We film golf and other outdoor sport for broadcasters, and we build our own field equipment. We need a radio-controlled camera car with a stabilised three-axis gimbal, to follow players and balls close to the ground.

1. It carries our camera package of 5.4 kg. The body is 110 mm wide and 160 mm long, and the lens reaches 118 mm ahead of it and is 125 mm across. There are two 1/4-20 threads below, 32 mm apart, and two above, 58 mm apart. Our lens motors clamp on a 15 mm rod, 30 mm left of the lens axis and 85 mm under it.
2. It runs at 35 km/h on mown turf and paths, climbs 1 in 10, and crosses 20 mm path edges. It survives 3 g knocks.
3. The camera pans without end, tilts 80° up and down, and keeps its horizon while the car leans 30°. Pan and tilt reach 120°/s in half a second. The picture is steady at full speed.
4. The lens is 400 to 550 mm above the ground.
5. Ready to run with camera: 20 kg.
6. It stows in a van bay 900 mm long, 650 mm wide and 800 mm high.
7. It runs for 20 minutes at an average of 20 km/h. Drive batteries are changed on the course without tools, and the camera stays mounted.
8. It works on wet grass and in light rain.
9. If the radio is lost, it brakes. Anyone can cut drive power by hand, and separately make the gimbal go limp.
10. We need 40 a year, at 9,000 dollars each without the camera package. Our workshop machines, folds sheet and prints plastics, with two fitters. No single tool may cost over 3,000 dollars.

---

## What the course asks of the car

I count on 23 kg in the sums, because the pieces add up to about that. The weight is 23 × 9.81 = 226 N.

- **Climb:** with a rolling drag of 0.08 on short grass, 226 × (0.10 + 0.08) = 41 N, or 3.5 N m on 170 mm tyres.
- **Knock:** 3 g with up to 60% of the weight behind puts 226 × 3 × 0.3 = 203 N on each rear wheel.
- **Balance:** each 10 mm that the camera sits off an axis costs 5.4 × 9.81 × 0.01 = 0.53 N m all the time. The mounts must therefore slide.
- **Fast pan:** about 0.2 kg m² turns on the pan axis. 120°/s in half a second is 4.2 rad/s², so it needs 0.84 N m.

## Choices that set the layout

| Question | Chosen | Rejected, and why |
|---|---|---|
| Driven wheels | Rear two | All four: with half the weight on the rear tyres, the climb needs a grip of 41 / 113 = 0.36, which short dry grass gives. A second differential adds mass that I don't have. |
| Power across the pan joint | Two packs of 240 g turn with the boom | Slip ring: three motors peak at 3 × 7.5 = 22.5 A, beside the signals. |
| Gimbal drive | Direct | Geared: backlash shows in the picture, and direct motors have torque enough. |
| Deck suspension | Wire rope at 6 Hz | Coil springs: they need separate dampers for every direction. Rope damps itself. |
| Plastic pieces | Printed | Moulded: 33 designs at 3,000 dollars a tool are 99,000, or 2,475 a car in the first year. |

The wheelbase is 570 mm. The gimbal's back sweeps about 250 mm round the pan axis, hardly farther out than the tyres, so the steered front wheels set the stowed width.

## Getting the lens to knee height

The pan motor stands on the deck. A 25 mm carbon boom runs back from it to a post, which holds the roll motor 458 mm above the ground. The lens axis is 17 mm higher, at 475 mm. When the camera looks straight down, its rod reaches 169 mm below the tilt axis, and the pan motor's cap lies 175 mm below it.

A yoke of 25 mm tube carries a cage of 15 mm tube. The camera slides 22 mm fore and aft on its plate, the corner clamps set its height, and the yoke's clamps shift it sideways.

## Keeping turf out of the picture

Four isolators of three rope loops carry 30 N each, or 12.2 kg. Deck and gimbal weigh about that. At 6 Hz they sag 9.81 / (2π × 6)² = 7 mm. Four foam buffers, 5 mm under the deck, catch it when it bottoms.

Wishbones and oil dampers give about 29 mm of bump travel in front and behind. A 2.5 mm bar joins the front wishbones against roll.

## Axis by axis

| Axis | Needs | Has |
|---|---|---|
| Drive | 3.5 N m climbing | 10 N m, the limit set in the speed controller |
| Steering, both kingpins | 113 N × 0.8 × 50 mm at the ground = 4.5 N m standing still | 5.4 × 36/28 = 6.9 N m at the servo's limit |
| Pan | 0.84 N m | 1 N m rated, 2.7 peak |
| Roll | 7.5 kg of yoke, cage and camera × 9.81 × 5 mm off balance = 0.37 N m | the same motor |
| Tilt | 0.07 kg m² × 4.2 = 0.3 N m | the same motor |

The drive motor gives 0.012 N m/A. Gears of 59/15, 30/20 and 48/30 make 9.44 to 1. With a tenth lost, 100 A gives 10 N m at the axle.

The idler is the hard-worked shaft. Should the speed controller's limit of 100 A be left unset, 20 N m at the axle makes each neighbour push it with 20 / 0.036 / cos 20° = 590 N, nearly in one line, and 82% lands on the right bearing: 970 N. A 6901 bears 1,460 N static, so it goes there. It is also the wheel bearing, so there are ten of one kind in a car.

In the pan motor, a 3 g side knock on 10 kg, acting 165 mm above the bearings' middle, makes 49 N m. Over 28 mm between bearings that is 1.7 kN, and half of the 294 N itself makes it 1.9 kN, against 3.65 kN for the smaller one.

## What each family is made of

| Pieces | Material | Process | What it asks of the shape |
|---|---|---|---|
| Wheels, wishbones, uprights, carriers, gearbox halves, towers, boxes | PA12 | Printed, with pivots and bearing seats bored afterwards | Thick struts; thread-forming screws |
| Tyres | Natural rubber | Pressed in two moulds | Beads clamped by screwed rings |
| Gears, axles, output shafts | 42CrMo4 | Turned; teeth hobbed | Room for the hob |
| Chassis pan, outriggers | 5052, 4 mm | Laser and bend | Inside bends of 4 mm |
| Gimbal housings, lids, shafts, pedestal | 6061-T6 | Turned | Seats on one axis |
| Post, tube clamps, camera plates | 6061-T6 | Milled | Inside corners with a radius |
| Motor brackets | 7075-T6, 6 mm | Milled | Flat plates |
| Hinge pins, links | Stainless 303 | Turned | Clip grooves, threads |

The main bought parts are the motors, servo, speed controller, radios, batteries, half shafts, bevel gears, carbon tubes, rope isolators and bearings.

## Power, and two ways to stop it

Two 14.8 V packs in series feed the speed controller through a 125 A fuse and a blue connector behind the deck. Pulling that connector cuts all drive power. The brake is electric, so a moving car then coasts. A spring brake in the gear train must stop it and hold it on slopes; its torque is to be worked out. It must be held off through a contact that opens with the connector, because the coasting motor keeps the controller's side live: 131 rad/s × 9.44 × 0.012 = 15 V at 40 km/h. A latching button on the post takes the three gimbal motors off their supply.

No lead crosses the pan joint. The tilt motor's loom crosses roll in a free loop, and the inertial sensor's lead crosses tilt through a 5 mm bore in the idler pin.

## Building it and changing packs

1. Close the greased gear set between its dowelled halves, then add motor, spur gear and cover.
2. Screw gearbox, bulkhead and steering to the pan, then hang the suspension.
3. Add the electrics, outriggers and wheels, then isolators and deck.
4. Fit the gimbal, balance tilt, roll and pan in that order, and slide in the drive packs.

The packs leave to the right between the isolators, once their plugs and one strap are undone. Four screws from below free the gearbox with the whole rear axle, once the motor's leads are off.

## Check against the brief

The spring brake, the higher post with its wider tilt and the steering limiter aren't in the model that follows yet, and it can't be released without them.

| Target | Verdict |
|---|---|
| 5.4 kg package and its threads | Met: threads 32 mm apart below and 58 above, the rod at 30 and 85 mm, and roll needs 0.37 of its motor's 1 N m |
| 35 km/h | Straight ahead, met by motor and gears, limited to 40, which takes 15 of the packs' 29.6 V; the half shafts' rating is to be confirmed. **Missed in turns:** at full lock the car can tip |
| 1 in 10 | Torque met; grip on wet grass to be tested, but 0.36 is unlikely there. If the test fails, the front wheels must be driven too, which needs only 41 / 226 = 0.18 but adds mass |
| 20 mm edges | Room met: 29 mm of bump travel at the front, and the pan rides 34 mm up. The blow at 35 km/h isn't shown: the dampers' force at that speed must be worked out |
| 3 g knocks | To be tested; the boom's clamps are estimated to slip at 4 g sideways |
| Endless pan | Met: no lead or stop crosses the joint |
| 80° tilt, 30° lean | Each met alone (90° and 45°). **Missed together:** if the car leans 30° along the view, only 60° of tilt is left on one side. More than 55° down and rolled, the focus motor or rod can touch the pan motor's cap, and holding roll level there would lose the horizon. The post must rise until the whole camera package clears the cap at any roll, and tilt, with the leads that cross it, must reach 80 + 30 = 110°; the lens has 75 mm to spare, but the car tips sooner |
| 120°/s in half a second | Torque met; to be tested |
| Steady picture | To be tested |
| Lens height | Met: 475 mm with the camera level |
| 20 kg | **Missed:** about 23 kg, estimated. I know no cheap way to shed 3 kg: will the buyer take 23 kg, plus the brake and any front drive? |
| Van bay | Met: about 775 × 550 mm at full lock, 695 mm high at the worst roll, or 695 + 75 = 770 mm if the post rises by all that the lens has to spare |
| 20 minutes | To be tested: rolling on grass at 20 km/h takes 18 N × 5.6 m/s = 100 W before losses, and the packs hold 154 Wh |
| Packs without tools | Met: plugs and strap open by hand, and the 139 mm packs pass a 144 mm gap |
| Wet grass, light rain | To be tested: wheel and gearbox bearings are sealed, but the gimbal controller's case is open at its vents and where the looms enter, so its board must be lacquered and its plugs packed with dielectric grease. The drive motor, speed controller, servo and all receivers have no stated water rating, and need one or a cover |
| Brakes on radio loss | On the flat, to be tested on the failsafe setting. **Missed on slopes:** the electric brake resists only while the motor turns, so the car creeps. The spring brake must drop on radio loss too |
| Cutting power by hand | Met by both circuits: the connector breaks the only path from the drive packs, and the button cuts all three gimbal motors. The force that pulls the connector is to be measured |
| 9,000 dollars | Not costed. Printed nylon, one motor type on three axes and shared bearings serve it, but parts and labour must be summed before release |
| 40 a year, two fitters | Not shown: the hours for each car must be worked out |
| Tool limit | Not costed. Only the tyres need moulds, and each of the two needs a quote within the limit |

There are weak spots, and the first must be cured. The car tips at about 0.8 g, so at 40 km/h it must not turn tighter than 16 m. A limiter must cut the steering lock as speed rises, with a margin for side slopes, bumps and the higher post that is to be worked out. There is no wheelie bar, and at 200 A the motor's 20 / 0.085 = 235 N on grippy ground would lift the nose with the mass only 226 × 228 / 235 = 219 mm up. The speed controller is therefore limited to 100 A, on the motor's phase current and not the battery's, which halves the torque: with 60% of the weight behind, 118 N lifts the nose only if the mass lies 226 × 228 / 118 = 437 mm up. A landing on dry tarmac under power can overload the idler's bearing: that shock must be worked out, and a slipping clutch or a larger bearing fitted if it passes 1,460 N. The half shafts' rating and the heat in the gimbal's power stage still need confirming.

design.py (build123d, millimetres) builds the pieces and their assembly, and ends with product, the parts list, where each made piece names the folder of its shop programs. Its other words: bodies: what moves as one, the first standing still; joins: how the copies of a body hold; joints: a tree, each at 0 in the pose drawn; stops: copies that meet at the end of a range; loops: pins that close a linkage; couples: gears, screws, belts and cables; rolls: how it runs on the floor; springs: their two ends; cables: drawn only; order: each copy with the way it comes from, and how far; show: about six seconds of the product at work; along: threaded on before the wire is fixed; bends: pressed aside as the other moves; yearly: how many are made in a year; spec: the ratings, loads, sizes and flows of such a product; drives: what moves each axis; tools: tool points with their payload. Part 1 of 6:

FILE: design.py
"""Radio-controlled chase camera car: a 1/5-scale rear-drive buggy with a three-axis gimbal on a wire-rope isolator.

x points to the car's left, y to its rear. Handed pieces are drawn for the left side.
"""

import math
from collections import defaultdict
from contextlib import contextmanager
from functools import cache

from build123d import *


CUT = Mode.SUBTRACT
X, Y, Z = Vector(1, 0, 0), Vector(0, 1, 0), Vector(0, 0, 1)
SIDES = {"left": 1, "right": -1}

# ---------------------------------------------------------------- standard parts
PITCH = {2: 0.4, 2.5: 0.45, 3: 0.5, 4: 0.7, 5: 0.8, 6: 1.0}
CLEARANCE = {2: 2.4, 2.5: 2.9, 3: 3.4, 4: 4.5, 5: 5.5, 6: 6.6}
CAP_HEAD = {2: (3.8, 1.5), 2.5: (4.5, 2), 3: (5.5, 2.5), 4: (7, 3), 5: (8.5, 4), 6.35: (9.5, 4.76)}  # head, key
SUNK_HEAD = {3: (6.72, 2), 4: (8.96, 2.5)}  # head, key
BUTTON_HEAD = {5: (9.5, 2.75, 3)}  # head, height, key
PILOT = 0.8  # hole for a thread-forming screw in nylon, as a part of its diameter
BEARINGS = {"6800": (10, 12.9, 19, 5), "6901": (12, 15.8, 24, 6), "6803": (17, 19.9, 26, 5), "6904": (20, 25.5, 37, 9), "6905": (25, 30.3, 42, 9)}  # bore, inner ring, outside, width
BALL_TRACK = {"6905": (4.5, 0.8), "6901": (2.5, 0.5)}  # its width and depth; only the balls hold a motor's floating outer ring, and a wheel's axle
SHIM_T, SHIM_PLAY = 0.5, 0.05  # DIN 988
DOWEL_D, DOWEL_HOLE = 4, 3.97  # ISO 8734, pressed into the hole of a 5/32 inch reamer
CLIPS, CLIP_GROOVE, CLIP_LAND = {4: (9, 0.7), 5: (11, 0.7)}, 0.8, 1.5  # DIN 6799 by its groove: outside, thickness
BALL_ENDS = {"large": (14, 20, 5.5, 5, 7.5, 20), "small": (10, 15, 4, 4, 5.6, 12)}  # ball, ring, ring width, bore, neck, length
PLAY = 0.3  # between printed faces that move
TIGHT = 0.01  # on a journal that is pressed into a bearing
SNUG = 0.04  # off a bored seat in nylon, into which a wheel bearing is pressed, and out of which it is tapped when worn
SLIP = 0.04  # off a shaft that runs or slides in a reamed hole, and on a bored seat that takes retaining compound
PUSH = 0.02  # on a bored seat into which a bearing's outer ring is pushed by hand
BREAK = 0.4  # edges and lead-ins
NYLON, RUBBER, BLACK, ANODISED, WHITE = "#26272a plastic", "#2c2d30 rubber", "#1c1d20 paint", "#1c1d20 anodised", "#f4f4f2 plastic"
RED, SLEEVE, BRAID = "#b3201c rubber", "black rubber", "#303135 rubber"

# ---------------------------------------------------------------- stance
WHEELBASE, TYRE_R = 570, 85
KICK_UP, STEERED, REAR_TOE = 10, -14, 3
NOSE = Pos(0, -WHEELBASE / 2, TYRE_R) * Rot(-KICK_UP, 0, 0)  # the front suspension leans back as a whole
TAIL = Pos(0, WHEELBASE / 2, TYRE_R)  # on the differential's axis

# ---------------------------------------------------------------- wheels and hubs; z runs outward from the outer bearing
TYRE_W = {"front": 66, "rear": 80}
WHEEL_OFFSET = {"front": 2, "rear": 3}  # the tyre's middle
TYRE_WALL, TREAD_DEPTH, UNDERTREAD, GROOVE_W, CROWN = 2.5, 2.5, 1.8, 3.6, 0.56  # CROWN: the flat part of the width
TREAD_BLOCKS, TREAD_RIB, TREAD_KNEE, TREAD_SHOULDER, ZIGZAG = {"front": 32, "rear": 28}, 0.24, 0.55, 0.8, 8.5  # three parts of the half width; how far a groove swings along the tread
SHOULDER_R, RIM_R, RIM_WALL, RIM_FLANGE_R, BEAD_SQUEEZE, FOAM_STRETCH = 7.5, 61, 2.5, 65, 0.4, 1.5
BEAD_LIP = (2, 1.5)  # its height and its depth in the rim's groove
RING_R, RING_BORE_R, RING_T, RING_SUNK, RING_SCREW_R, RING_SCREWS, RING_SCREW, SPOKES = 66, 56.5, 3, 3.5, 58, 10, (2.5, 8), 5
WEB_FLAT_R, WEB_SUNK, WEB_DOME, SPOKE_T, SPOKE_AT = 18, 7, 2.5, 3.5, 12  # the web rises in a bow from its flat to the rim, and meets it that far under its edge
WINDOW_R, WINDOW_HALF, WINDOW_CORNERS, WINDOW_LIP = (22, 56), 21, (6, 3.5), 1.5  # a window's point and its base; half its angle there
HUB_LENGTH, HUB_D, AXLE_D, AXLE_END, AXLE_HEAD, AXLE_BORE = 30, 32, 12, 31, (15.5, 3), (6, 50)
HEX_AF, HEX_END, HEX_PIN_Z, HEX_BORE = 24, 15, 8, 12.1  # the 24 mm wheel hexagon of 1/5-scale cars
WEB_T, NUT_T, NUT_FLANGE, WHEEL_PITCH, AXLE_THREAD_END, SPACER_BORE = 5, 10, (31, 3), 1.25, 17, 12.2
STUB_D, STUB_LENGTH, YOKE_LENGTH, YOKE_D = 8, 10, 18, 16  # DIN 808 joint, 8 bore x 16

# ---------------------------------------------------------------- front suspension, in NOSE
HINGE_D, LUG_R, ARM_BOSS_R = 6, 7.5, 8
LOWER_PIN, LOWER_SPAN, LOWER_BOSS = Vector(34, 0, -40), (-56, 20), 14
UPPER_PIN, UPPER_SPAN, UPPER_BOSS = Vector(33, 0, 15), (-31, 31), 13
LOWER_BALL, FRONT_DAMPER_EYE, CHEEK = Vector(123, 0, 5), Vector(94, 0, 14), 20  # from the lower pin
LOWER_TIPS, LOWER_TUBE = (Vector(128, -19.5, 25), Vector(123, 18.5, 20)), (13.5, 16)  # where its front and rear tube end, and how they taper
GUSSET = [(84, 16.5), (129.5, 25), (131, 10, 20), (125, -11, 7)]  # flush with the front tube
UPPER_REACH, BALL_END_NECK, BALL_END_SHANK = 118, 13, 12
KINGPIN, FRONT_HUB, TIE_BALL = Vector(-10, 0, 91), Vector(51, 0, 35), Vector(-12, 38, 56)  # from the lower ball
UPRIGHT_FRAME, UPRIGHT_RIB, UPRIGHT_WEB = [(-15, 79), (-3, 50), (39, 50), (5, 81)], (2.5, 13), 2.5  # the corners of its ribs; their thickness and width
UPRIGHT_BOSSES, UPRIGHT_BOSS = [(11, 71), (5, 57), (44, 53.5), (44, 16.5)], (7, 3)  # their diameter and their hole's
FRONT_DAMPER_TOP, TOWER_FOOT = Vector(39, 0, 88), Vector(23, 0, 22)
OVAL, OVAL_AT, OVAL_RIM, SIGN_T = (42, 28.5), Vector(0, -13, 53), 3, 1.5
SKID_SCREWS, BULKHEAD_BOTTOM = [(x, -30) for x in (-14, 14)], -47
BAR_D, BAR_BEND_R, BAR_SEAT, BAR_SADDLE = 2.5, 8, Vector(0, -40, -24), (16.5, -17)  # anti-roll bar; its saddle's half width and top
BAR_RUN, BAR_SWEEP, BAR_LEAN = (18, 64, 90), 30, 19  # the x of its bends and its end; how far its arms reach back, and how steeply
BAR_EYE, BAR_SLOT = Vector(41, -13.5, 26), (10, 3.8)  # from the lower pin
BAR_COLLAR, BAR_COLLAR_X = (9, 6), 86.5
BRACE_SEAT, BRACE_T = Vector(7.5, 23, 5), 6  # a screw of the nose brace

# ---------------------------------------------------------------- steering
CRANK_AT, CRANK_HEIGHT, CRANK_POST_D, CRANK_THREAD = Vector(0, -208, 49.3), 26, 8, 11
CRANK_TIE, CRANK_DRAG = Vector(12, -38, 21), Vector(36, 0, 32)
SERVO, SERVO_AT, SERVO_SHAFT_Y, SERVO_TAB, HORN = (58, 66, 30), Vector(20, -142, 55), 17, 37.5, 28  # large-scale servo case 66 x 30 x 58
LINK_NECK, LINK_THREAD, LINK_PLAIN, TOMMY_HOLE = {"small": 20, "large": 30}, 10, 6.5, 2
LINK_RELIEF, LINK_RELIEF_D = 2.5, {4: 3, 6: 4.6}  # the groove in which a turnbuckle's left-hand thread starts
THIN_NUTS = {4: (7, 2), 6: (10, 3)}  # ISO 4035: across flats, height
STEER_LOCK = 30

# ---------------------------------------------------------------- rear suspension, in TAIL
REAR_PIN, REAR_SPAN, REAR_BOSS, REAR_REACH = Vector(42, 0, -37), (-38, 38), 14, 122
CARRIER_SPAN, CARRIER_BOSS = (-24, 24), 12
REAR_HUB, CAMBER_BALL = Vector(36, 0, 35), Vector(-4, 0, 74)  # from the outer pin
CAMBER_INNER, CAMBER_LINK = Vector(46, 0, 37), 112
REAR_DAMPER_EYE, REAR_DAMPER_TOP = Vector(94, 32, 16), Vector(66, 32, 135)
REAR_TOWER_AT, REAR_TOWER_FOOT, REAR_TOWER_BASE = Vector(0, 14, 54), (26, (-10, 40)), 9
REAR_TOWER_SCREWS = {20: (17, -2), 25: (11, 31)}  # by their length; the rear pair stands in the dampers' plane

# ---------------------------------------------------------------- dampers; z runs from the upper eye to the lower
EYE_D, EYE_T, BUSH_D, BUSH_BORE, BUSH_LENGTH = 16, 10, 8, 5.1, 10.6
EYE_CAP_T, EYE_CAP_FLOOR, EYE_CAP_BORE = 6, 2, 9
BARREL_D, BARREL_BORE, BARREL_TOP, BARREL_FLOOR, BARREL_END = 20, 16, 15, 76, 84
BARREL_PITCH, BARREL_THREAD_END, REAMER_SHORT, CAP_RELIEF, CAP_SHOULDER, FOOT_SHOULDER = 1, 64, 0.6, (20.2, 2), 11, 12
DAMPER_CAP_D, DAMPER_CAP_END, DAMPER_ROD_D, PISTON_T, STROKE = 24, 25, 6, 4, {"front": 18, "rear": 23}  # each way from ride height
CAP_SEAL = (18, 0.8)  # the recess for an O-ring 16 x 1; 9 ml of silicone oil leave the air that takes up the rod
CAP_FLATS, COLLAR_FLUTES = 23, (8, 5, 1, 4.5)  # for a spanner; for the fingers: number, diameter, depth and length
COLLAR_D, COLLAR_T, COLLAR_AT = 28, 7, {"front": 51, "rear": 40}
FOOT_SEAT, FOOT_TOP, FOOT_THREAD = 23, 28, 12  # from the lower eye
DAMPER_SWING = 10  # a front damper goes in this much steeper, and is swung to its tower
SPRING_D, SPRING_WIRE, SPRING_COILS, SPRING_PRELOAD = 27, 2.5, {"front": 7, "rear": 12}, {"front": 21, "rear": 30}

# ---------------------------------------------------------------- drive, in TAIL
MODULE, BACKLASH, GEAR_W = 1.5, 0.2, 10
TEETH = {"pinion": 15, "spur": 59, "layshaft": 20, "idler": 30, "ring": 48}
BEVEL_TEETH, BEVEL_FACE, BEVEL_BACK, SPIDER_BACK = {"side": 16, "spider": 10}, 4.5, 16, 14.9
THRUST_GAP = SHIM_T + 2 * SHIM_PLAY  # behind each bevel gear
SPIDER_SEAT, SPIDER_SEAT_END = (SPIDER_BACK + THRUST_GAP, 8.5), 5  # half the length and width of the pocket whose flat ends back the spiders
GEAR_HOLES = {"ring": (5, 27, 12), "idler": (8, 12.5, 6), "spur": (22, 25.5, 6)}  # they lighten the web: diameter, radius and number
SPUR_BOSS_D, SPUR_RIM_BORE, SPUR_WEB, SPUR_FILLET = 16, 76, 2.5, 1  # the spur gear's outer face is recessed between boss and rim
GEAR_X, SPUR_X, SPUR_BORE, GEAR_HUB, GEAR_HUB_D = -21, -52, 10, 7, {"pinion": 18, "spur": 24}
CASE_INSIDE, CASE_WALL, CASE_OUTSIDE = 22, 4, 30
SHAFT_BEARING = {1: "6800", -1: "6901"}  # of layshaft and idler, by side; the right ones stand beside the gears, and carry most of the tooth forces
RIGHT_SHOULDER = 14.5  # a 6901-2RS wants 14 to 15.2
CUP_D, CUP_BORE, CUP_SCREW_R, OUTPUT_END = 46, 31, 19.25, 41
MOTOR_D, MOTOR_LENGTH, MOTOR_SHAFT, MOTOR_SCREW_R, MOTOR_PLATE_T = 56, 83, (8, 23), 15, 4  # M4 on a 30 circle


def meshed(centre, first, second, angle):
    """The centre of a gear that lies forward of its mate, at that angle above the horizontal."""
    distance = MODULE * (TEETH[first] + TEETH[second]) / 2
    return centre + Vector(0, -math.cos(math.radians(angle)), math.sin(math.radians(angle))) * distance


IDLER_AT = meshed(Vector(), "ring", "idler", 25)
LAYSHAFT_AT = meshed(IDLER_AT, "idler", "layshaft", -10)
MOTOR_AT = meshed(LAYSHAFT_AT, "spur", "pinion", -30)
CASE_SCREWS = [(40, 22), (-34, -33), (-34, 49), (-98, 41), (-80, -12)]
MOTOR_PLATE_SCREWS = [(-72, 51), (-60, -8), (-96, -6)]
COVER_SCREWS = [(-90, 71), (-42, -4), (-163, -9)]
CASE_DOWELS, CASE_DOWEL, CASE_DOWEL_HOLE, CASE_TOP = [(34, -38), (-82, 49)], 16, 9, ((-99, -29), 56)

# ---------------------------------------------------------------- chassis pan and what lies in it
PAN_Z, PAN_T, PAN_HALF, PAN_RIM_Z, PAN_FLANGE, PAN_SIDES, PAN_ENDS = 34, 4, 65, 72, 88, (-226, 225), (-289, 327)
PAN_NOTCH_Y, PAN_NOTCH_Z, NOTCH_R = 112, 52.5, 6  # from here back the right wall is low, so that the gear cover comes off
FLOOR = PAN_Z + PAN_T
PAN_POCKETS, PAN_POCKET_DEPTH, PAN_POCKET_R = [(50, (-173, -111)), (50, (-67, 19)), (30, (34, 112)), (50, (120, 210))], 2.5, 10.5  # they lighten the floor between its screws: half width and span
BULKHEAD_SCREWS = [(x, y) for x in (-14, 14) for y in (-272, -228, -201)]
BRACE_SCREWS = [(80, y) for y in (-204, -166)]
GEARBOX_SCREWS = [(x, y) for x in (-15, 15) for y in (222, 319)]
SERVO_MOUNT_SCREWS = [(x, SERVO_AT.Y + way * 39) for x in (-32, -14) for way in (-1, 1)]
DRIVE_PACK, PACK_Y, TRAY_FLOOR, TRAY_SEAT, STRAP = (47, 139, 49), -24, 5, 3, (20, 1.5)  # the screws' heads lie well under the packs
TRAY_SCREWS = [(x, PACK_Y + y) for x in (-24, 24) for y in (-50, 50)]
ESC, ESC_Y, MAIN_LEAD = (94, 58, 36), 83, 6  # 8 AWG in silicone
ESC_SCREWS = [(x, ESC_Y + y) for x in (-38, 38) for y in (-20, 20)]
EC8, EC8_WALL, EC8_DEPTH, EC8_GRIP, EC8_POLE = (24, 10.5), 1.25, 12, 16, 6  # the keyed nose of an EC8 plug; its poles lie 12 apart
DRIVE_SOCKET = Vector(0, 55.5, DRIVE_PACK[2])
BRIDGE_X, BRIDGE_Y, BRIDGE_T = (48, 56), (70, 112), 6  # its legs
BRIDGE_SCREWS = [(x, y) for x in (-52, 52) for y in (76, 106)]

# ---------------------------------------------------------------- isolator and deck
LOOP_AT, LOOP_R, LOOP_STRAIGHT, ROPE_D, LOOP_PITCH, LOOP_TILT = Vector(115, 0, 127), 36, 28, 4.8, 17, 45
LOOP_SPLAY = {"Rope loop": 5, "Leaning rope loop": 25, "Splayed rope loop": 55}  # the angles at which the outer bights fan out toward the car's end
ROPE_BAR, ISOLATOR_Y, ISOLATOR_TRAVEL = (LOOP_STRAIGHT, 46, 9), (-126, 66), 15
OUTRIGGER_IN, OUTRIGGER_Y, OUTRIGGER_SCREWS = 70, (-156, 100), [(80, y) for y in (-140, -70, 10, 84)]
DECK, DECK_Z, PAN_AXIS_Y = (200, 240, 6), 171, -30
WEDGE_SCREW_X, WEDGE_SCREW_Y = 84, 17
BUFFER, BUFFER_X, BUFFER_Y, BUFFER_GAP = (25, 20, 20), 43.5, {"front": -140, "rear": 80}, 5  # they snub the deck when it pitches or bottoms
BUFFER_SEAT = DECK_Z - BUFFER_GAP - BUFFER[2]
SWAY_Y = PAN_AXIS_Y + DECK[1] / 2 + ISOLATOR_TRAVEL  # nothing of the chassis stands nearer to the deck's rear edge
LINK = Pos(16, SWAY_Y + EC8[1] / 2 + EC8_WALL, 184) * Rot(0, -25, 0)  # the mouth of the battery connector's socket
LINK_BODY, LINK_HOOD, LINK_LEADS, LINK_TIE = 24, 19, Vector(-EC8[0] / 2 - EC8_WALL, 3.1, 13), (-15, 4.8, 1.2)  # its leads leave the plug's hood sideways; the tie's place, width and thickness
BRIDGE_WALL_Y = SWAY_Y + EC8[1] + 2 * EC8_WALL
FOAM_T, GUARD_Y, FOAM_BLOCK_Y = 20, BRIDGE_WALL_Y + BRIDGE_T, 236  # the block stands outside the boom's sweep
FUSE_AT, FUSE_EAR = Vector(80, -30, PAN_RIM_Z + PAN_T), (30, 2.5)
FUSE_SCREWS = [(FUSE_AT.X, FUSE_AT.Y + way * FUSE_EAR[0]) for way in (-1, 1)]

# ---------------------------------------------------------------- gimbal motors; z runs from the output face to the back
FLANGE_D, FLANGE_T, REAR_FLANGE_T, FIN_D, FIN_DEPTH, HOUSING_LENGTH = 88, 4, 5, 80, 2.5, 32
FIN_GROOVES = [(z, z + 2) for z in range(6, 20, 4)] + [(22, HOUSING_LENGTH - REAR_FLANGE_T)]
MAGNET, SHAFT_THREAD, ENCODER_SEAT = (6, 3), 14, 2
LID_BACK, LID_BOSS, LID_SPIGOT, LID_SCREW_R, BRACKET_T, LEAD_HOLE = 36, (44, 44), 3, 40, 6, (31.5, 30, 5)
STATOR, ROTOR = (70, 50, 11, 28), (49, 42, 13, 27)  # frameless motor: outside, bore, from, to
FRONT_BEARING_Z, REAR_BEARING_Z, SHAFT_NOSE, SHAFT_END, SHAFT_SCREW_R, SOCKET_DEPTH = 2, 30, 8, 41.5, 8, 6
FRONT_LIP, FRONT_WALL, LID_HOLE, LID_RELIEF, WAVE_WASHER = 1, 10, 23, (33, 0.5), (41.5, 36.5, 0.4)
ROLL_FIN_D, ROLL_RIM, ROLL_LID_SCREW_R, ROLL_BRACKET_SCREW_R, ROLL_LEAD_HOLE = 78, (82, 8), 38, 29.5, (30, 90, 5)  # the roll motor is slimmer, and has no front flange
ROLL_FIN_GROOVES, ROLL_BRACKET_D = [(z, z + 2) for z in range(2, HOUSING_LENGTH - ROLL_RIM[1], 4)], 68
ROLL_COVER = (52, 59, 68)  # the round cover behind it: its diameter, its shoulder and its crown
ROLL_RANGE, TILT_RANGE = (-45, 45), (-90, 90)
STOP_R, STOP_SLOT, STOP_PIN, STOP_REACH, STOP_SLEEVE = 28, (8, 4), 12, 3.5, (7, 4)  # a padded pin in a slot of the motor's face ends roll
ROLL_STOP = 140  # where the pin stands when the camera is level
BOARD_T, ENCODER_D, ENCODER_SCREW_R, CAP_D, CAP_TOP = 1.6, 34, 14.5, 58, 51.5
CLAMP_Y, CLAMP_SLIT, CLAMP_FOOT, YOKE_CLAMP_FOOT, BRACKET_END = (54, 82), 3.2, -10, -11, 91
TUBE_D, TUBE_WALL, CAGE_TUBE_D = 25, 1.5, 15  # roll-wrapped carbon
CLAMP_RISE, CLAMP_SCREW = {TUBE_D: 14.5, CAGE_TUBE_D: 9.5}, {TUBE_D: 17, CAGE_TUBE_D: 12}
CLAMP_T, CLAMP_THREAD = {TUBE_D: 16, CAGE_TUBE_D: 12}, {TUBE_D: 4, CAGE_TUBE_D: 3}
TUBE_OFFSET = LID_BACK - CLAMP_RISE[TUBE_D]  # from a motor's face to the tube on its bracket

# ---------------------------------------------------------------- gimbal; y runs back along the boom, x to the camera's left
PANNED, ROLLED, TILTED = -80, 2, 4
PAN_FACE_Z, ROLL_FACE_Y, ROLL_Z, TILT_Y, TILT_FACE_X = 231, 172, 458, -55, 108
BOOM, BOOM_Z = (46, 245), PAN_FACE_Z + TUBE_OFFSET
MOUNT_H, MOUNT_HALF, MOUNT_FRONT, MOUNT_BORE, MOUNT_THREAD = 20, 25, -30, 30, 12
PEDESTAL_D, PEDESTAL_BORE, PEDESTAL_TOP, PEDESTAL_WEB = 58, 24, -7, 8
POST_HALF, POST_Y, POST_TOP, POST_FLOOR, POST_SCREW_X, POST_THREAD = 16, (174, ROLL_FACE_Y + LID_BACK), 412, 3, 9, 10
ACCESSORY_SCREWS = [(-9, 68), (9, 68)]  # on a bracket, for the pack carrier or the controller
GIMBAL_PACK, GIMBAL_PACK_AT, PACK_STRAP_Y, SLEEVE_WALL = (30, 104, 34), Vector(62, 52, 247), 53, 2.5
PACK_R, PACK_TAIL, SLEEVE_RIBS, RIB_HEIGHT = 9, (24, 24, 22), ((30, 36), (70, 76)), 5  # a shrink-wrapped pack tapers to its leads: width, length and height there
BUCKLE, BUCKLE_BAR = (28, 25, 5), 4
PACK_SOCKET, PACK_PLUG = Vector(0, GIMBAL_PACK[1] / 2, -4), 7  # XT30
CONTROLLER, CONTROLLER_Z, CONTROLLER_WALL, BOARD_SEAT = (60, 26, 72), 384, 2, 8
CONTROLLER_BOARD, CONTROLLER_SCREWS = (54, 66), [(x, y) for x in (-23.5, 23.5) for y in (-29.5, 29.5)]
BOARD_SOCKETS = {"Right pack": (-13, 28, 10), "Left pack": (-0.5, 28, 10), "Inertial sensor": (12.5, 28.5, 4.5), "Stop": (-22.5, 22.7, 4.5),  # x, y and height on the controller board
                 **{f"{axis} motor": (14 * (k - 1), -27.5, 9.5) for k, axis in enumerate(("Pan", "Roll", "Tilt"))},
                 **{f"{axis} encoder": (-22.5, 9 * k - 3, 4.5) for k, axis in enumerate(("Pan", "Roll", "Tilt"))},
                 **{f"{name} receiver": (22.5, y, 4.5) for name, y in (("Gimbal", -2), ("Motion", 9), ("Satellite", 19))}}
SHELF_Z, SHELF_SCREWS = 323, (182, 200)
BUTTON_AT, BUTTON_EAR = Vector(-POST_HALF, sum(POST_Y) / 2, 305), (17, 2)  # the gimbal's stop, on the far side of the post
HUB_T, HUB_CLAMP_X, ELBOW, ELBOW_LEG, ELBOW_POCKET, TUBE_SOCKET = 10, 30, 31, 16, 7.5, 17
CROSS_TUBE_Y = ROLL_FACE_Y - SHAFT_NOSE + SOCKET_DEPTH - HUB_T - CLAMP_RISE[TUBE_D]
ARM_X, EYE_NECK, ROLL_TRIM = TILT_FACE_X + TUBE_OFFSET, 22, 4  # the yoke is clamped off centre to balance the tilt motor
SIGN, SIGN_AT, SIGN_LEAN = (211, 44), (56, 5), 3

# ---------------------------------------------------------------- cage and camera, about the tilt axis
CAGE_X, UPRIGHT_Y, UPRIGHT_Z, CAGE_TOP, CAGE_BOTTOM = 88, 13.5, (-133, 117), 98, -107
CORNER, CORNER_STEM, CORNER_SOCKET, CORNER_THREAD, PIVOT_HALF, PINCH_GAP = (10.5, 24, 10), 32, 16, 8, 15, 6.2
CORNER_WINDOW, CORNER_LUG, CORNER_EYE = (7.5, 5, 4), (2, 9), (-28.5, 3, 4)  # the windows' inner end, width and floor; the lug's half thickness and length; its eye
CAMERA_HALF, CAMERA_Y, CAMERA_Z, LENS_Z = 55, (-40, 118), (-56, 64), 17
LENS_ROD, LENS_ROD_AT, LENS_ROD_Y = 15, (30, LENS_Z - 85), (-169, -22)  # 15 mm rods: 60 apart, 85 under the lens axis
PLATE_T, PLATE_CLAMP_X, BASEPLATE_Y, BASEPLATE_SCREWS = 6, 33, (-50, 38), [(x, y) for x in (-17, 17) for y in (-28, 30)]
BALANCE_TRAVEL = (-20, 2)  # the package that is drawn is the heaviest; with a lighter lens the camera slides forward
SENSOR_Y, SENSOR_H, SENSOR_SCREW_X, LEAD_BORE = 31, 33, 6, 5  # its lead crosses the tilt joint inside the idler pin
PLATE_Z = CAGE_BOTTOM + CLAMP_RISE[CAGE_TUBE_D]
CAMERA_SCREWS, RAIL_SCREWS, RAIL_Y, QUARTER_INCH = (-20, 12), (-28, 30), (-51, 62), 6.35  # 1/4-20 UNC
LENS_MODULE, LENS_PINION = 0.8, 40
LENS_RINGS = {"focus": (155, -125, 7, -39), "zoom": (143, -82, 6, -12), "iris": (133, -65, 6, 0)}  # teeth, front face, width, its motor's angle
MAST_X, MAST_Y, MAST_RAKE, MAST_Z = 109, TILT_Y + 155, 4, (-18, 35)  # the antenna's holder, on the idler arm
MAST_D, MAST_STUD, MAST_NUT = 12, 6, (15, 3)
POUCH, POUCH_R, POUCH_X, POUCH_END_R, POUCH_STRAP_X = (26, 32), 25, (62, 138), 16, 88  # the padded pack on the yoke: half its depth and height
POUCH_AT, POUCH_SOCKET, PLUG_DROP = (135, -ELBOW / 2 - POUCH[1]), Vector(138, 116, -60), 23
POUCH_FLAPS = [[(100, -20), (141, -20), (127, -64), (100, -58)], [(100, -20), (141, -20), (134, -42), (100, -36)]]  # one lies over the other


# ================================================================ modelling helpers
def rod(a, b, d, mode=Mode.ADD):
    """A round bar from a to b."""
    a, b = Vector(a), Vector(b)
    with Locations(Plane(a, z_dir=b - a)):
        Cylinder(d / 2, (b - a).length, align=(Align.CENTER, Align.CENTER, Align.MIN), mode=mode)


def bore(a, b, d):
    rod(a, b, d, CUT)


def cone(a, b, d_a, d_b, mode=Mode.ADD):
    a, b = Vector(a), Vector(b)
    with Locations(Plane(a, z_dir=b - a)):
        Cone(d_a / 2, d_b / 2, (b - a).length, align=(Align.CENTER, Align.CENTER, Align.MIN), mode=mode)


def tapped(at, way, d, depth):
    """A blind thread, with the core hole that runs on under it."""
    at, way, core = Vector(at), Vector(way).normalized(), d - PITCH[d]
    end = at + way * (depth + 2 * PITCH[d])
    bore(at, at + way * depth, d)
    bore(at, end, core)
    cone(end, end + way * (0.3 * core), core, 0, CUT)


def countersunk(at, way, d, depth):
    at, way, head = Vector(at), Vector(way).normalized(), SUNK_HEAD[d][0]
    bore(at, at + way * depth, CLEARANCE[d])
    cone(at, at + way * (head - d) / 2, head, d, CUT)


def block(x, y, z, mode=Mode.ADD, r=0, along=Axis.Z):
    """A box between limits; a single number stands for -n to n. r rounds the edges along one axis."""
    x, y, z = (sorted(v) if isinstance(v, tuple) else (-v, v) for v in (x, y, z))
    box = Solid.make_box(x[1] - x[0], y[1] - y[0], z[1] - z[0], Plane((x[0], y[0], z[0])))
    add(box.fillet(r, box.edges().filter_by(along)) if r else box, mode=mode)


def outline(points, r=0):
    """A polygon with rounded corners; a third number is that corner's own radius."""
    face = Face(Wire.make_polygon([p[:2] for p in points]))
    for p in points:
        if radius := p[2] if len(p) > 2 else r:
            face = face.fillet_2d(radius, [face.vertices().sort_by_distance(p[:2])[0]])
    return face


def belt(*circles):
    """The outline that a belt takes round circles (u, v, r), given anticlockwise."""
    spans = []
    for a, b in zip(circles, circles[1:] + circles[:1]):
        turn = math.atan2(b[1] - a[1], b[0] - a[0]) - math.acos((a[2] - b[2]) / math.dist(a[:2], b[:2]))
        spans.append([Vector(c[0] + c[2] * math.cos(turn), c[1] + c[2] * math.sin(turn)) for c in (a, b)])
    edges = []
    for (start, end), (onward, _) in zip(spans, spans[1:] + spans[:1]):
        edges += [Edge.make_line(start, end), Edge.make_tangent_arc(end, end - start, onward)]
    return Face(Wire(edges))


def prism(sketch, axis, start, end, mode=Mode.ADD):
    """Extrudes a sketch along "x" (drawn in y, z), "y" (drawn in x, z) or "z"."""
    plane, way = {"x": (Plane.YZ, X), "y": (Plane.XZ, Y), "z": (Plane.XY, Z)}[axis]
    extrude([Pos(way * start) * (plane * face) for face in sketch.faces()], amount=end - start, dir=way, mode=mode)


def turned(points, mode=Mode.ADD):
    """Revolves a half section (radius, z) about z."""
    revolve(Plane.XZ * outline(points), Axis.Z, mode=mode)


def stepped(start, *steps, inside=0):
    """The half section of a shaft that begins at z = start, with steps (diameter, z of its end) and both ends chamfered."""
    points, z = [], start
    for d, end in steps:
        if points and 0 < abs(d / 2 - points[-1][0]) < 0.1:  # a slip fit leads into a press fit
            points[-1] = (points[-1][0], z - 0.5)
            z += 0.5
        points += [(d / 2, z), (d / 2, end)]
        z = end
    first, last = points[0][0], points[-1][0]
    return [(inside / 2, start), (first - BREAK, start), (first, start + BREAK), *points[1:-1], (last, z - BREAK), (last - BREAK, z), (inside / 2, z)]


def hexagon(across_flats):
    return outline([polar(across_flats / math.sqrt(3), 60 * k) for k in range(6)])


def polar(r, angle):
    return r * math.cos(math.radians(angle)), r * math.sin(math.radians(angle))


def bolt_circle(r, count, first=0):
    return [polar(r, first + 360 * k / count) for k in range(count)]


def sided(point, side):
    return Vector(point.X * side, point.Y, point.Z)


def other_hand(piece):
    with BuildPart() as part:
        add(piece)
        mirror(about=Plane.YZ, mode=Mode.REPLACE)
    return part.part


def flank(teeth, module, backlash):
    """Points (radius, angle from the tooth's middle) up one involute flank."""
    pitch_r = module * teeth / 2
    base_r, pressure = pitch_r * math.cos(math.radians(20)), math.radians(20)
    half = (math.pi * module / 2 - backlash) / 2 / pitch_r + math.tan(pressure) - pressure
    low, tip = max(base_r, pitch_r - 0.9 * module), pitch_r + module
    radii = [low + (tip - low) * k / 3 for k in range(4)]
    return [(r, math.degrees(half - math.tan(math.acos(base_r / r)) + math.acos(base_r / r))) for r in radii]


def gear(teeth, module=MODULE, backlash=BACKLASH):
    """A 20-degree involute gear with a tooth on +x."""
    up, root, step, edges = flank(teeth, module, backlash), module * (teeth / 2 - 1.25), 360 / teeth, []
    for k in range(teeth):
        rise = [polar(r, k * step - a) for r, a in up]
        fall = [polar(r, k * step + a) for r, a in up[::-1]]
        gap_end = polar(up[0][0], (k + 1) * step - up[0][1])
        edges += [Edge.make_spline([Vector(p) for p in rise]), Edge.make_line(rise[-1], fall[0]), Edge.make_spline([Vector(p) for p in fall]),
                  Edge.make_three_point_arc(fall[-1], polar(root, (k + 0.5) * step), gap_end)]
    return Face(Wire(edges))


def fine_gear(teeth, module):
    """A gear whose teeth are too fine for the involute to matter."""
    pitch_r, step = module * teeth / 2, 360 / teeth
    tooth = [(-1.25, -0.36), (0.9, -0.09), (0.9, 0.09), (-1.25, 0.36)]
    return outline([polar(pitch_r + h * module, (k + a) * step) for k in range(teeth) for h, a in tooth])


# ================================================================ standard parts
@cache
def cap_screw(d, length):
    head, key = CAP_HEAD[d]
    with BuildPart() as part:
        turned([(0, -length), (0.38 * d, -length), (d / 2, 0.12 * d - length), (d / 2, 0), (head / 2, 0), (head / 2, 0.9 * d), (head / 2 - 0.1 * d, d), (0, d)])
        prism(hexagon(key), "z", 0.45 * d, d, CUT)
    return part.part


@cache
def sunk_screw(d, length):
    head, key = SUNK_HEAD[d]
    with BuildPart() as part:
        turned([(0, -length), (0.4 * d, -length), (d / 2, 0.1 * d - length), (d / 2, (d - head) / 2), (head / 2, 0), (0, 0)])
        prism(hexagon(key), "z", -0.44 * d, 0, CUT)
    return part.part


@cache
def button_screw(d, length):
    head, height, key = BUTTON_HEAD[d]
    with BuildPart() as part:
        turned([(0, -length), (0.38 * d, -length), (d / 2, 0.12 * d - length), (d / 2, 0), (head / 2, 0), (head / 2, 0.15 * height), (0.36 * head, 0.75 * height, 3), (0.2 * head, height), (0, height)])
        prism(hexagon(key), "z", 0.4 * height, height, CUT)
    return part.part


@cache
def set_screw(d, length):
    with BuildPart() as part:
        turned([(0, -length), (0.38 * d, -length), (d / 2, 0.12 * d - length), (d / 2, 0), (0, 0)])
        prism(hexagon(d / 2), "z", -d / 2, 0, CUT)
    return part.part


@cache
def thin_nut(d):  # locks a rod end
    flats, height = THIN_NUTS[d]
    with BuildPart() as part:
        prism(hexagon(flats), "z", 0, height)
        turned([(d / 2, 0), (flats / 2, 0), (0.6 * flats, 0.06 * flats), (0.6 * flats, height - 0.06 * flats), (flats / 2, height), (d / 2, height)], Mode.INTERSECT)
    return part.part


@cache
def dowel(d, length):
    with BuildPart() as part:
        turned(stepped(0, (d, length)))
    return part.part


@cache
def spring_pin(d, length):
    """ISO 8752 is 0.4 over size when free; it is drawn nearly as closed as it sits"""
    with BuildPart() as part:
        turned(stepped(0, (d + 0.06, length), inside=0.6 * d))
        block((0, d), 0.1, (0, length), CUT)
    return part.part


@cache
def e_clip(groove):
    outside, t = CLIPS[groove]
    with BuildPart() as part:
        rod((0, 0, 0), (0, 0, t), outside)
        bore((0, 0, 0), (0, 0, t), groove)
        prism(outline([(0, -0.4 * groove), (outside, -0.5 * groove), (outside, 0.5 * groove), (0, 0.4 * groove)]), "z", 0, t, CUT)
    return part.part


def ball_track(size, r):
    """The balls are drawn as one ring"""
    if size not in BALL_TRACK:
        return []
    (track, depth), middle = BALL_TRACK[size], BEARINGS[size][3] / 2
    return [(r, middle - track / 2), (r - depth, middle - track / 4), (r - depth, middle + track / 4), (r, middle + track / 2)]


@cache
def inner_ring(size):
    d, land, _, width = BEARINGS[size]
    with BuildPart() as part:
        turned([(d / 2, 0), (land / 2, 0), *ball_track(size, land / 2), (land / 2, width), (d / 2, width)])
    return part.part


@cache
def outer_ring(size):
    """With its balls and seals, which lie a little under the rings' faces."""
    _, land, d, width = BEARINGS[size]
    seal, race = land / 2 + 0.05, d / 2 - (d - land) / 4
    with BuildPart() as part:
        turned([(seal, 0.3), (race, 0.3), (race, 0), (d / 2, 0), (d / 2, width), (race, width), (race, width - 0.3), (seal, width - 0.3), *ball_track(size, seal)[::-1]])
    return part.part


@cache
def shim(inside, outside):
    with BuildPart() as part:
        turned([(inside / 2 + SHIM_PLAY, 0), (outside / 2, 0), (outside / 2, SHIM_T), (inside / 2 + SHIM_PLAY, SHIM_T)])
    return part.part


@cache
def o_ring(inside, cord):
    with BuildPart() as part:
        Torus((inside + cord) / 2, cord / 2)
    return part.part


def ball_end(size, male=False):
    """The ring of a rod end: its eye along z, its shank along +x."""
    ball, ring, width, *_ = BALL_ENDS[size]
    thread = 6 if size == "large" else 4
    with BuildPart() as part:
        Cylinder(ring / 2, width)
        if male:
            cone((ball / 2, 0, 0), (BALL_END_NECK, 0, 0), width - 0.5, 9)
            rod((BALL_END_NECK, 0, 0), (BALL_END_NECK + BALL_END_SHANK, 0, 0), thread)
        else:
            cone((ball / 2, 0, 0), (ring / 2 + 4, 0, 0), width - 0.5, 2 * thread)
            rod((ring / 2 + 4, 0, 0), (LINK_NECK[size], 0, 0), 2 * thread)
            bore((LINK_NECK[size] - LINK_THREAD - 1, 0, 0), (LINK_NECK[size], 0, 0), thread)
        Sphere(ball / 2 + 0.03, mode=CUT)
    return part.part


def end_ball(size):
    ball, _, _, hole, neck, length = BALL_ENDS[size]
    with BuildPart() as part:
        Sphere(ball / 2)
        Cylinder(neck / 2, length)
        Cylinder(hole / 2 + 0.05, length, mode=CUT)
    return part.part


# ================================================================ wheels and hubs
def tyre_section(w, crown, side, shoulder):
    """One half of the carcass from the tread to the bead's foot, taken crown under the tread and side under the sidewall."""
    bead = w - RING_SUNK - side
    return [(TYRE_R - crown, w * CROWN, 0), (TYRE_R - 2 - crown, w - side, shoulder), (RING_R + 4, w - side, 0), (RING_R + 0.5, bead, 0), (RIM_R, bead, 0)]


def both_halves(half):
    return [(r, -z, c) for r, z, c in half[::-1]] + half


def tyre_room(w):
    """The inside, which leaves a lip on each bead."""
    *wall, (_, bead, _) = tyre_section(w, TREAD_DEPTH + UNDERTREAD, TYRE_WALL, SHOULDER_R)
    return both_halves([*wall, (RIM_R + BEAD_LIP[0], bead, 0), (RIM_R + BEAD_LIP[0], bead - BEAD_LIP[1], 0), (RIM_R - 1, bead - BEAD_LIP[1], 0)])

def tyre(end):
    """The tread is the same whichever way round the tyre is fitted."""
    w, blocks = TYRE_W[end] / 2, TREAD_BLOCKS[end]
    zigzag = [(0, w * TREAD_RIB), (ZIGZAG, w * TREAD_KNEE), (3, w * TREAD_SHOULDER), (0, w + 2)]  # along and across the tread
    with BuildPart() as under_tread:
        turned(both_halves(tyre_section(w, TREAD_DEPTH, TYRE_WALL - UNDERTREAD, SHOULDER_R - 1.5)))
    with BuildPart() as groove:
        prism(outline([(s - GROOVE_W / 2, z) for s, z in zigzag] + [(s + GROOVE_W / 2, z) for s, z in zigzag[::-1]]), "x", TYRE_R - 11, TYRE_R + 1)
        add(under_tread.part, mode=CUT)
        rod((TYRE_R - 1.2, ZIGZAG / 2, 0.9), (TYRE_R + 1, ZIGZAG / 2, 0.9), 2.2)  # a nick beside the middle groove
    with BuildPart() as part:
        turned(both_halves(tyre_section(w, 0, 0, SHOULDER_R)))
        turned(tyre_room(w), CUT)
        for z in (0, *(way * w * k for way in (1, -1) for k in (TREAD_KNEE - 0.03, TREAD_SHOULDER - 0.05))):  # fine grooves all round
            turned([(TYRE_R - TREAD_DEPTH, z - 0.35), (TYRE_R + 1, z - 0.6), (TYRE_R + 1, z + 0.6), (TYRE_R - TREAD_DEPTH, z + 0.35)], CUT)
        for z in (w, -w):  # ribs round the sidewall
            for r in (RING_R + 5, RING_R + 6.8):
                turned([(r - 0.5, z * (1 - 1 / w)), (r + 0.5, z * (1 - 1 / w)), (r + 0.4, z * (1 + 0.8 / w)), (r - 0.4, z * (1 + 0.8 / w))])
        for flip in (0, 180):
            add([groove.part.transformed((flip, 0, 360 * k / blocks)) for k in range(blocks)], mode=CUT)
    return part.part


def make_front_tyre():
    return tyre("front")


def make_rear_tyre():
    return tyre("rear")


def tyre_foam(end):
    w, outside = TYRE_W[end] / 2 - 11, TYRE_R - TREAD_DEPTH - UNDERTREAD - FOAM_STRETCH
    with BuildPart() as part:
        turned([(RIM_R - FOAM_STRETCH, -w), (outside, -w, 3), (outside, w, 3), (RIM_R - FOAM_STRETCH, w)])
    return part.part


def make_front_tyre_foam():
    return tyre_foam("front")


def make_rear_tyre_foam():
    return tyre_foam("rear")


def wheel(end):
    """z = 0 lies in the tyre's middle."""
    w, inside = TYRE_W[end] / 2 - RING_SUNK, RIM_R - RIM_WALL
    seat, hub = w - TYRE_WALL + BEAD_SQUEEZE, HEX_END - WHEEL_OFFSET[end]
    lip_r, floor = RIM_R + BEAD_LIP[0], seat - BEAD_LIP[1]
    half = [(RIM_R, floor - 3), (RIM_FLANGE_R, floor - 1), (RIM_FLANGE_R, seat), (lip_r, seat), (lip_r, floor), (RIM_R, floor), (RIM_R, w), (RING_BORE_R, w), (inside, w - 9)]
    face, edge, (point, base), (nose, corner) = hub + WEB_T, w - WEB_SUNK, WINDOW_R, WINDOW_CORNERS
    with BuildSketch() as window:
        with BuildLine():
            Polyline(polar(base, WINDOW_HALF), (point, 0), polar(base, -WINDOW_HALF))
            CenterArc((0, 0), base, -WINDOW_HALF, 2 * WINDOW_HALF)
        make_face()
        fillet(window.vertices().sort_by(Axis.X)[0], nose)
        fillet(window.vertices().group_by(Axis.X)[-1], corner)
    with BuildPart() as rib:
        prism(outline([(15, hub - 11), (RIM_R - 1.5, edge - 16), (RIM_R - 1.5, edge - 2), (WEB_FLAT_R + 3, face - 1), (15, hub + 2)]), "y", -1.5, 1.5)
    with BuildPart() as part:
        with BuildSketch(Plane.XZ):
            with BuildLine():
                for under, flat in ((0, WEB_FLAT_R), (SPOKE_T, WEB_FLAT_R + 1)):
                    Line((0, face - under), (flat, face - under))
                    SagittaArc((flat, face - under), (RIM_R - 1, edge - under), WEB_DOME)
                Line((0, face), (0, face - SPOKE_T))
                Line((RIM_R - 1, edge), (RIM_R - 1, edge - SPOKE_T))
            make_face()
        revolve(axis=Axis.Z)
        for k in range(SPOKES):
            prism(Rot(0, 0, SPOKE_AT + 360 * (k + 0.5) / SPOKES) * window.sketch, "z", -w, w, CUT)
        dome = part.faces().filter_by(lambda f: len(f.inner_wires()) == SPOKES).sort_by(lambda f: f.bounding_box().max.Z)[-1]
        fillet([rim for lip in dome.inner_wires() for rim in lip.edges()], WINDOW_LIP)
        with PolarLocations(0, SPOKES, start_angle=SPOKE_AT):
            add(rib.part)
        turned(half + [(r, -z) for r, z in half[::-1]])
        rod((0, 0, hub - 12), (0, 0, hub + 2), 35)
        prism(hexagon(HEX_AF + PLAY), "z", hub - 12, hub, CUT)
        bore((0, 0, hub), (0, 0, hub + WEB_T), AXLE_D + PLAY)
        for x, y in bolt_circle(RING_SCREW_R, RING_SCREWS):
            for way in (1, -1):
                rod((x, y, way * (w - 8)), (x, y, way * w), 5.8)
                bore((x, y, way * (w - 7)), (x, y, way * w), 2.5 * PILOT)
    return part.part


def make_front_wheel():
    return wheel("front")


def make_rear_wheel():
    return wheel("rear")


def make_bead_ring():
    with BuildPart() as part:
        turned([(RING_BORE_R, 0), (RING_R, 0), (RING_R, RING_T - 1), (RING_R - 1, RING_T), (RIM_R + 0.5, RING_T), (RIM_R, RING_T - 1), (RING_BORE_R, RING_T - 1)])
        with PolarLocations(RING_SCREW_R, RING_SCREWS):
            Cylinder(3, RING_T - 1, align=(Align.CENTER, Align.CENTER, Align.MIN))
            Hole(CLEARANCE[2.5] / 2)
        with Locations([(*p, RING_T - 1) for k, p in enumerate(bolt_circle(RING_SCREW_R + 0.7, 4 * RING_SCREWS)) if k % 4]):
            Hole(1.1, 1)
    return part.part


def axle(driven):
    head_d, head = AXLE_HEAD
    stub = [(STUB_D, -HUB_LENGTH - head)] if driven else []
    with BuildPart() as part:
        turned(stepped(-HUB_LENGTH - head - STUB_LENGTH * driven, *stub, (head_d, -HUB_LENGTH), (AXLE_D, AXLE_END)))  # M12 x 1.25 at its end
        floor = Z * (AXLE_END - AXLE_BORE[1])
        bore(Z * AXLE_END, floor, AXLE_BORE[0])
        cone(floor, floor - Z * (0.3 * AXLE_BORE[0]), AXLE_BORE[0], 0, CUT)
        bore((0, -AXLE_D, HEX_PIN_Z), (0, AXLE_D, HEX_PIN_Z), 4)
        if driven:
            bore((0, -AXLE_D, -HUB_LENGTH - head - STUB_LENGTH / 2), (0, AXLE_D, -HUB_LENGTH - head - STUB_LENGTH / 2), 3)
    return part.part


def make_front_axle():
    return axle(False)


def make_rear_axle():
    return axle(True)


def make_bearing_spacer():
    with BuildPart() as part:
        turned(stepped(0, (15, HUB_LENGTH - 2 * BEARINGS["6901"][3]), inside=SPACER_BORE))
    return part.part


def make_hex_hub():
    with BuildPart() as part:
        turned(stepped(0, (AXLE_HEAD[0], 3), (27, HEX_END), inside=HEX_BORE))
        prism(hexagon(HEX_AF), "z", 0, HEX_END, Mode.INTERSECT)
        bore((0, -HEX_AF, HEX_PIN_Z), (0, HEX_AF, HEX_PIN_Z), 4)
    return part.part


def make_wheel_nut():
    with BuildPart() as part:
        turned(stepped(0, NUT_FLANGE, (27, NUT_T), inside=AXLE_D))
        prism(outline(bolt_circle(30, 6)) - hexagon(HEX_AF), "z", NUT_FLANGE[1], NUT_T, CUT)
    return part.part


def hub_barrel(at, way):
    """The housing for two wheel bearings; at lies in its outer face."""
    rod(at - way * HUB_LENGTH, at, HUB_D)


def hub_seats(at, way):
    _, _, d, width = BEARINGS["6901"]
    bore(at - way * HUB_LENGTH, at, d - 3)
    bore(at - way * width, at + way * 3, d - SNUG)
    bore(at - way * (HUB_LENGTH - width), at - way * HUB_LENGTH, d - SNUG)
    bore(at - way * HUB_LENGTH, at - way * (HUB_LENGTH + width + 2), d + 2)


# ================================================================ front suspension
def lug_span(span, boss):
    return span[0] + boss + PLAY, span[1] - boss - PLAY


def hinge_bosses(x, span, boss, r=ARM_BOSS_R):
    """The two eyes of a wishbone, with room between them for the lug."""
    rod((x, span[0], 0), (x, span[1], 0), 2 * r)
    bore((x, span[0] + boss, 0), (x, span[1] - boss, 0), 2 * r + 3)
    bore((x, span[0] - 5, 0), (x, span[1] + 5, 0), HINGE_D)
    for y, way in zip(span, (-1, 1)):
        bore((x, y, 0), (x, y + 5 * way, 0), 2 * r + 2)


def hinge_pin(span):
    """Its two grooves lie just outside the wishbone."""
    d, length, groove = HINGE_D - SLIP, span[1] - span[0] + 0.4, CLIP_GROOVE
    with BuildPart() as part:
        turned(stepped(-groove - CLIP_LAND, (d, -groove), (5, 0), (d, length), (5, length + groove), (d, length + groove + CLIP_LAND)))
    return part.part


def make_long_hinge_pin():
    return hinge_pin(LOWER_SPAN)


def make_upper_hinge_pin():
    return hinge_pin(UPPER_SPAN)


def make_carrier_pin():
    return hinge_pin(CARRIER_SPAN)


def make_front_bulkhead():
    low, high = lug_span(LOWER_SPAN, LOWER_BOSS), lug_span(UPPER_SPAN, UPPER_BOSS)
    vee = [(13, -34), (13, -10, 4), (UPPER_PIN.X + 3, UPPER_PIN.Z - 5), (UPPER_PIN.X, TOWER_FOOT.Z), (16, TOWER_FOOT.Z), (16, 12, 3), (7, 5, 3)]
    with BuildPart() as foot:  # lies on the pan, and so is level
        block(24, (PAN_ENDS[0], CRANK_AT.Y + 14), (FLOOR, CRANK_AT.Z - PLAY), r=8)
        bore(CRANK_AT, (0, CRANK_AT.Y, FLOOR), CRANK_POST_D + PLAY)
    with BuildPart() as under_foot:
        block(25, (PAN_ENDS[0] - 1, 0), (0, FLOOR))
        for x, y in BULKHEAD_SCREWS:
            rod((x, y, FLOOR), (x, y, FLOOR + 10.5), 4 * PILOT)
    with BuildPart() as part:
        block(24, (low[0], LOWER_SPAN[1]), (BULKHEAD_BOTTOM, -33))
        block(LOWER_PIN.X, low, (LOWER_PIN.Z - 5, LOWER_PIN.Z + 5))
        prism(outline(vee + [(-p[0], *p[1:]) for p in vee[::-1]]), "y", *high)
        add(NOSE.inverse() * foot.part)
        block(13, (high[1], BRACE_SEAT.Y + 5), (BRACE_SEAT.Z - 13, BRACE_SEAT.Z))
        block(BAR_SADDLE[0], (low[0], BAR_SEAT.Y + 9), (-33, BAR_SADDLE[1]))
        block(BAR_SADDLE[0], (low[0], BAR_SEAT.Y + (BAR_D + PLAY) / 2), (BAR_SEAT.Z - (BAR_D + PLAY) / 2, BAR_SEAT.Z + (BAR_D + PLAY) / 2), CUT)
        for side in SIDES.values():
            for pin, span in ((sided(LOWER_PIN, side), low), (sided(UPPER_PIN, side), high)):
                rod(pin + Y * span[0], pin + Y * span[1], 2 * LUG_R - 1)
                bore(pin + Y * span[0], pin + Y * span[1], HINGE_D)
            for screw in (sided(TOWER_FOOT, side), sided(BRACE_SEAT, side)):
                bore(screw, screw - Z * 12, 4 * PILOT)
        block(8, 20, (-29, -13), CUT, r=3, along=Axis.Y)
        bore((0, -20, -2), (0, 20, -2), 4)
        for x, y in SKID_SCREWS:
            bore((x, y, BULKHEAD_BOTTOM), (x, y, BULKHEAD_BOTTOM + 11), 4 * PILOT)
        add(NOSE.inverse() * under_foot.part, mode=CUT)
    return part.part


def make_nose_brace():
    """Ties the bulkhead's top to the pan's flanges, and carries the deck's front buffers."""
    (x, front), (_, back) = BRACE_SCREWS
    top, beam_y, pad_top = PAN_RIM_Z + BRACE_T, BUFFER_Y["front"], BRACE_SEAT.Z + BRACE_T
    with BuildPart() as pad:
        block(13, (BRACE_SEAT.Y - 5, BRACE_SEAT.Y + 16), (BRACE_SEAT.Z, pad_top))
        block(13, (BRACE_SEAT.Y + 5, BRACE_SEAT.Y + 16), (pad_top, pad_top + 11), r=2)
        for side in SIDES.values():
            bore(sided(BRACE_SEAT, side), sided(BRACE_SEAT, side) + Z * BRACE_T, CLEARANCE[4])
    with BuildPart() as part:
        add(NOSE * pad.part)
        block(BUFFER_X + BUFFER[0] / 2, (beam_y - BUFFER[1] / 2, beam_y + BUFFER[1] / 2), (BUFFER_SEAT - BRACE_T, BUFFER_SEAT), r=3)
        block(BUFFER_X - BUFFER[0] / 2 - 2, (beam_y - 1, beam_y + BUFFER[1]), (0, BUFFER_SEAT), CUT, r=4)
        for side in SIDES.values():
            knee, head = Vector(side * 74, -184, 108), Vector(side * (BUFFER_X + 3), beam_y - 2, BUFFER_SEAT - BRACE_T + 1)
            block((side * (x - 9), side * PAN_FLANGE), (front - 7, back + 7), (PAN_RIM_Z, top), r=4)
            rod(on(NOSE, side * 5, BRACE_SEAT.Y + 10.5, pad_top + 4.5), knee, 10)
            for start, end, d in (((side * x, front + 11, top - 2), knee, 10.4), ((side * x, back - 12, top - 2), knee, 9.6), (knee, head, 8), ((side * x, back - 12, top - 2), head, 9)):
                rod(start, end, d)
            with Locations(knee):
                Sphere(7)
            for y in (front, back):
                bore((side * x, y, PAN_RIM_Z), (side * x, y, top), CLEARANCE[4])
                bore((side * x, y, top), (side * x, y, top + 10), 8)
    return part.part


def make_anti_roll_bar():
    """Flat; it turns in its saddle about x, and its ends slide in the wishbones' eyes."""
    half = [(BAR_RUN[0], 0), (BAR_RUN[1], BAR_SWEEP), (BAR_RUN[2], BAR_SWEEP)]
    with BuildPart() as part:
        with BuildLine():
            FilletPolyline(*[(-x, y) for x, y in half[::-1]], *half, radius=BAR_BEND_R)
        with BuildSketch(Plane((-BAR_RUN[2], BAR_SWEEP, 0), z_dir=X)):
            Circle(BAR_D / 2)
        sweep()
    return part.part


def make_bar_collar():
    """Its set screw stands on +x."""
    d, length = BAR_COLLAR
    with BuildPart() as part:
        turned(stepped(-length / 2, (d, length / 2), inside=BAR_D))
        bore((0, 0, 0), X * d, 3)
    return part.part


def make_front_tower():
    back, seat = 20, BUSH_LENGTH / 2
    with BuildPart() as part:
        for side in SIDES.values():
            top, foot = sided(FRONT_DAMPER_TOP, side), sided(TOWER_FOOT, side)
            block((side * 16, side * 30), (-7, 17), (foot.Z, foot.Z + 6), r=3)
            rod(top + Y * seat, top + Y * (back + 5), 13)
            rod((side * 21, 11, foot.Z + 3), top + Y * (back - 1), 11)
            rod((side * 21, 12, foot.Z + 4), (-side * 19, back, top.Z - 3), 8)
            rod((side * 19, back - 6, top.Z - 2), (side * 19, back + 5, top.Z - 2), 12)
            rod((side * 11, OVAL_AT.Y + 2, OVAL_AT.Z - 17), (side * 11, 13, OVAL_AT.Z - 14), 6)
        rod(sided(FRONT_DAMPER_TOP, -1) + Y * back, FRONT_DAMPER_TOP + Y * back, 8)
        rod(OVAL_AT + Vector(0, 2, 4), (0, 16, OVAL_AT.Z + 4), 7)
        prism(Pos(0, OVAL_AT.Z) * Face(Wire([Edge.make_ellipse(*(r + OVAL_RIM for r in OVAL))])), "y", OVAL_AT.Y - SIGN_T, OVAL_AT.Y + 3)
        prism(Pos(0, OVAL_AT.Z) * Face(Wire([Edge.make_ellipse(*(r + PLAY for r in OVAL))])), "y", OVAL_AT.Y - SIGN_T, OVAL_AT.Y, CUT)
        for side in SIDES.values():
            top, foot = sided(FRONT_DAMPER_TOP, side), sided(TOWER_FOOT, side)
            bore(top, top + Y * (back + 5), 5 * PILOT)
            bore((side * 19, 0, top.Z - 2), (side * 19, back + 5, top.Z - 2), 5)
            bore(foot, foot + Z * 6, CLEARANCE[4])
        block(40, 40, (0, TOWER_FOOT.Z), CUT)
    return part.part


def make_nose_plate():
    with BuildPart() as part:
        with BuildSketch():
            Ellipse(*OVAL)
        extrude(amount=SIGN_T)
    return part.part


def make_skid():
    under, lip = BULKHEAD_BOTTOM, Vector(0, -80, -19)
    with BuildPart() as part:
        prism(outline([(-8, under), (-63, under, 5), (lip.Y + 2, lip.Z), (lip.Y - 2, lip.Z - 1), (-65.5, under - 4, 8), (-8, under - 4)]), "x", -29, 29)
        for side in SIDES.values():
            block((side * 24, side * 30), (-60, 0), (under - 5, under + 1), CUT)
            rod(lip + X * (side * 27), (side * 10, -21, -10), 7)
            with Locations(lip + X * (side * 29)):
                Sphere(4.5)
        rod(lip - X * 29, lip + X * 29, 8)
        block(15, (-24, lug_span(UPPER_SPAN, UPPER_BOSS)[0]), (-15, -6), r=3, along=Axis.Y)
        keeper = lug_span(LOWER_SPAN, LOWER_BOSS)[0] - PLAY
        block(8, (keeper - 5, keeper), (under, BAR_SEAT.Z + 4))  # shuts the anti-roll bar in
        for x, y in SKID_SCREWS:
            countersunk((x, y, under - 4), Z, 4, 4)
    return part.part
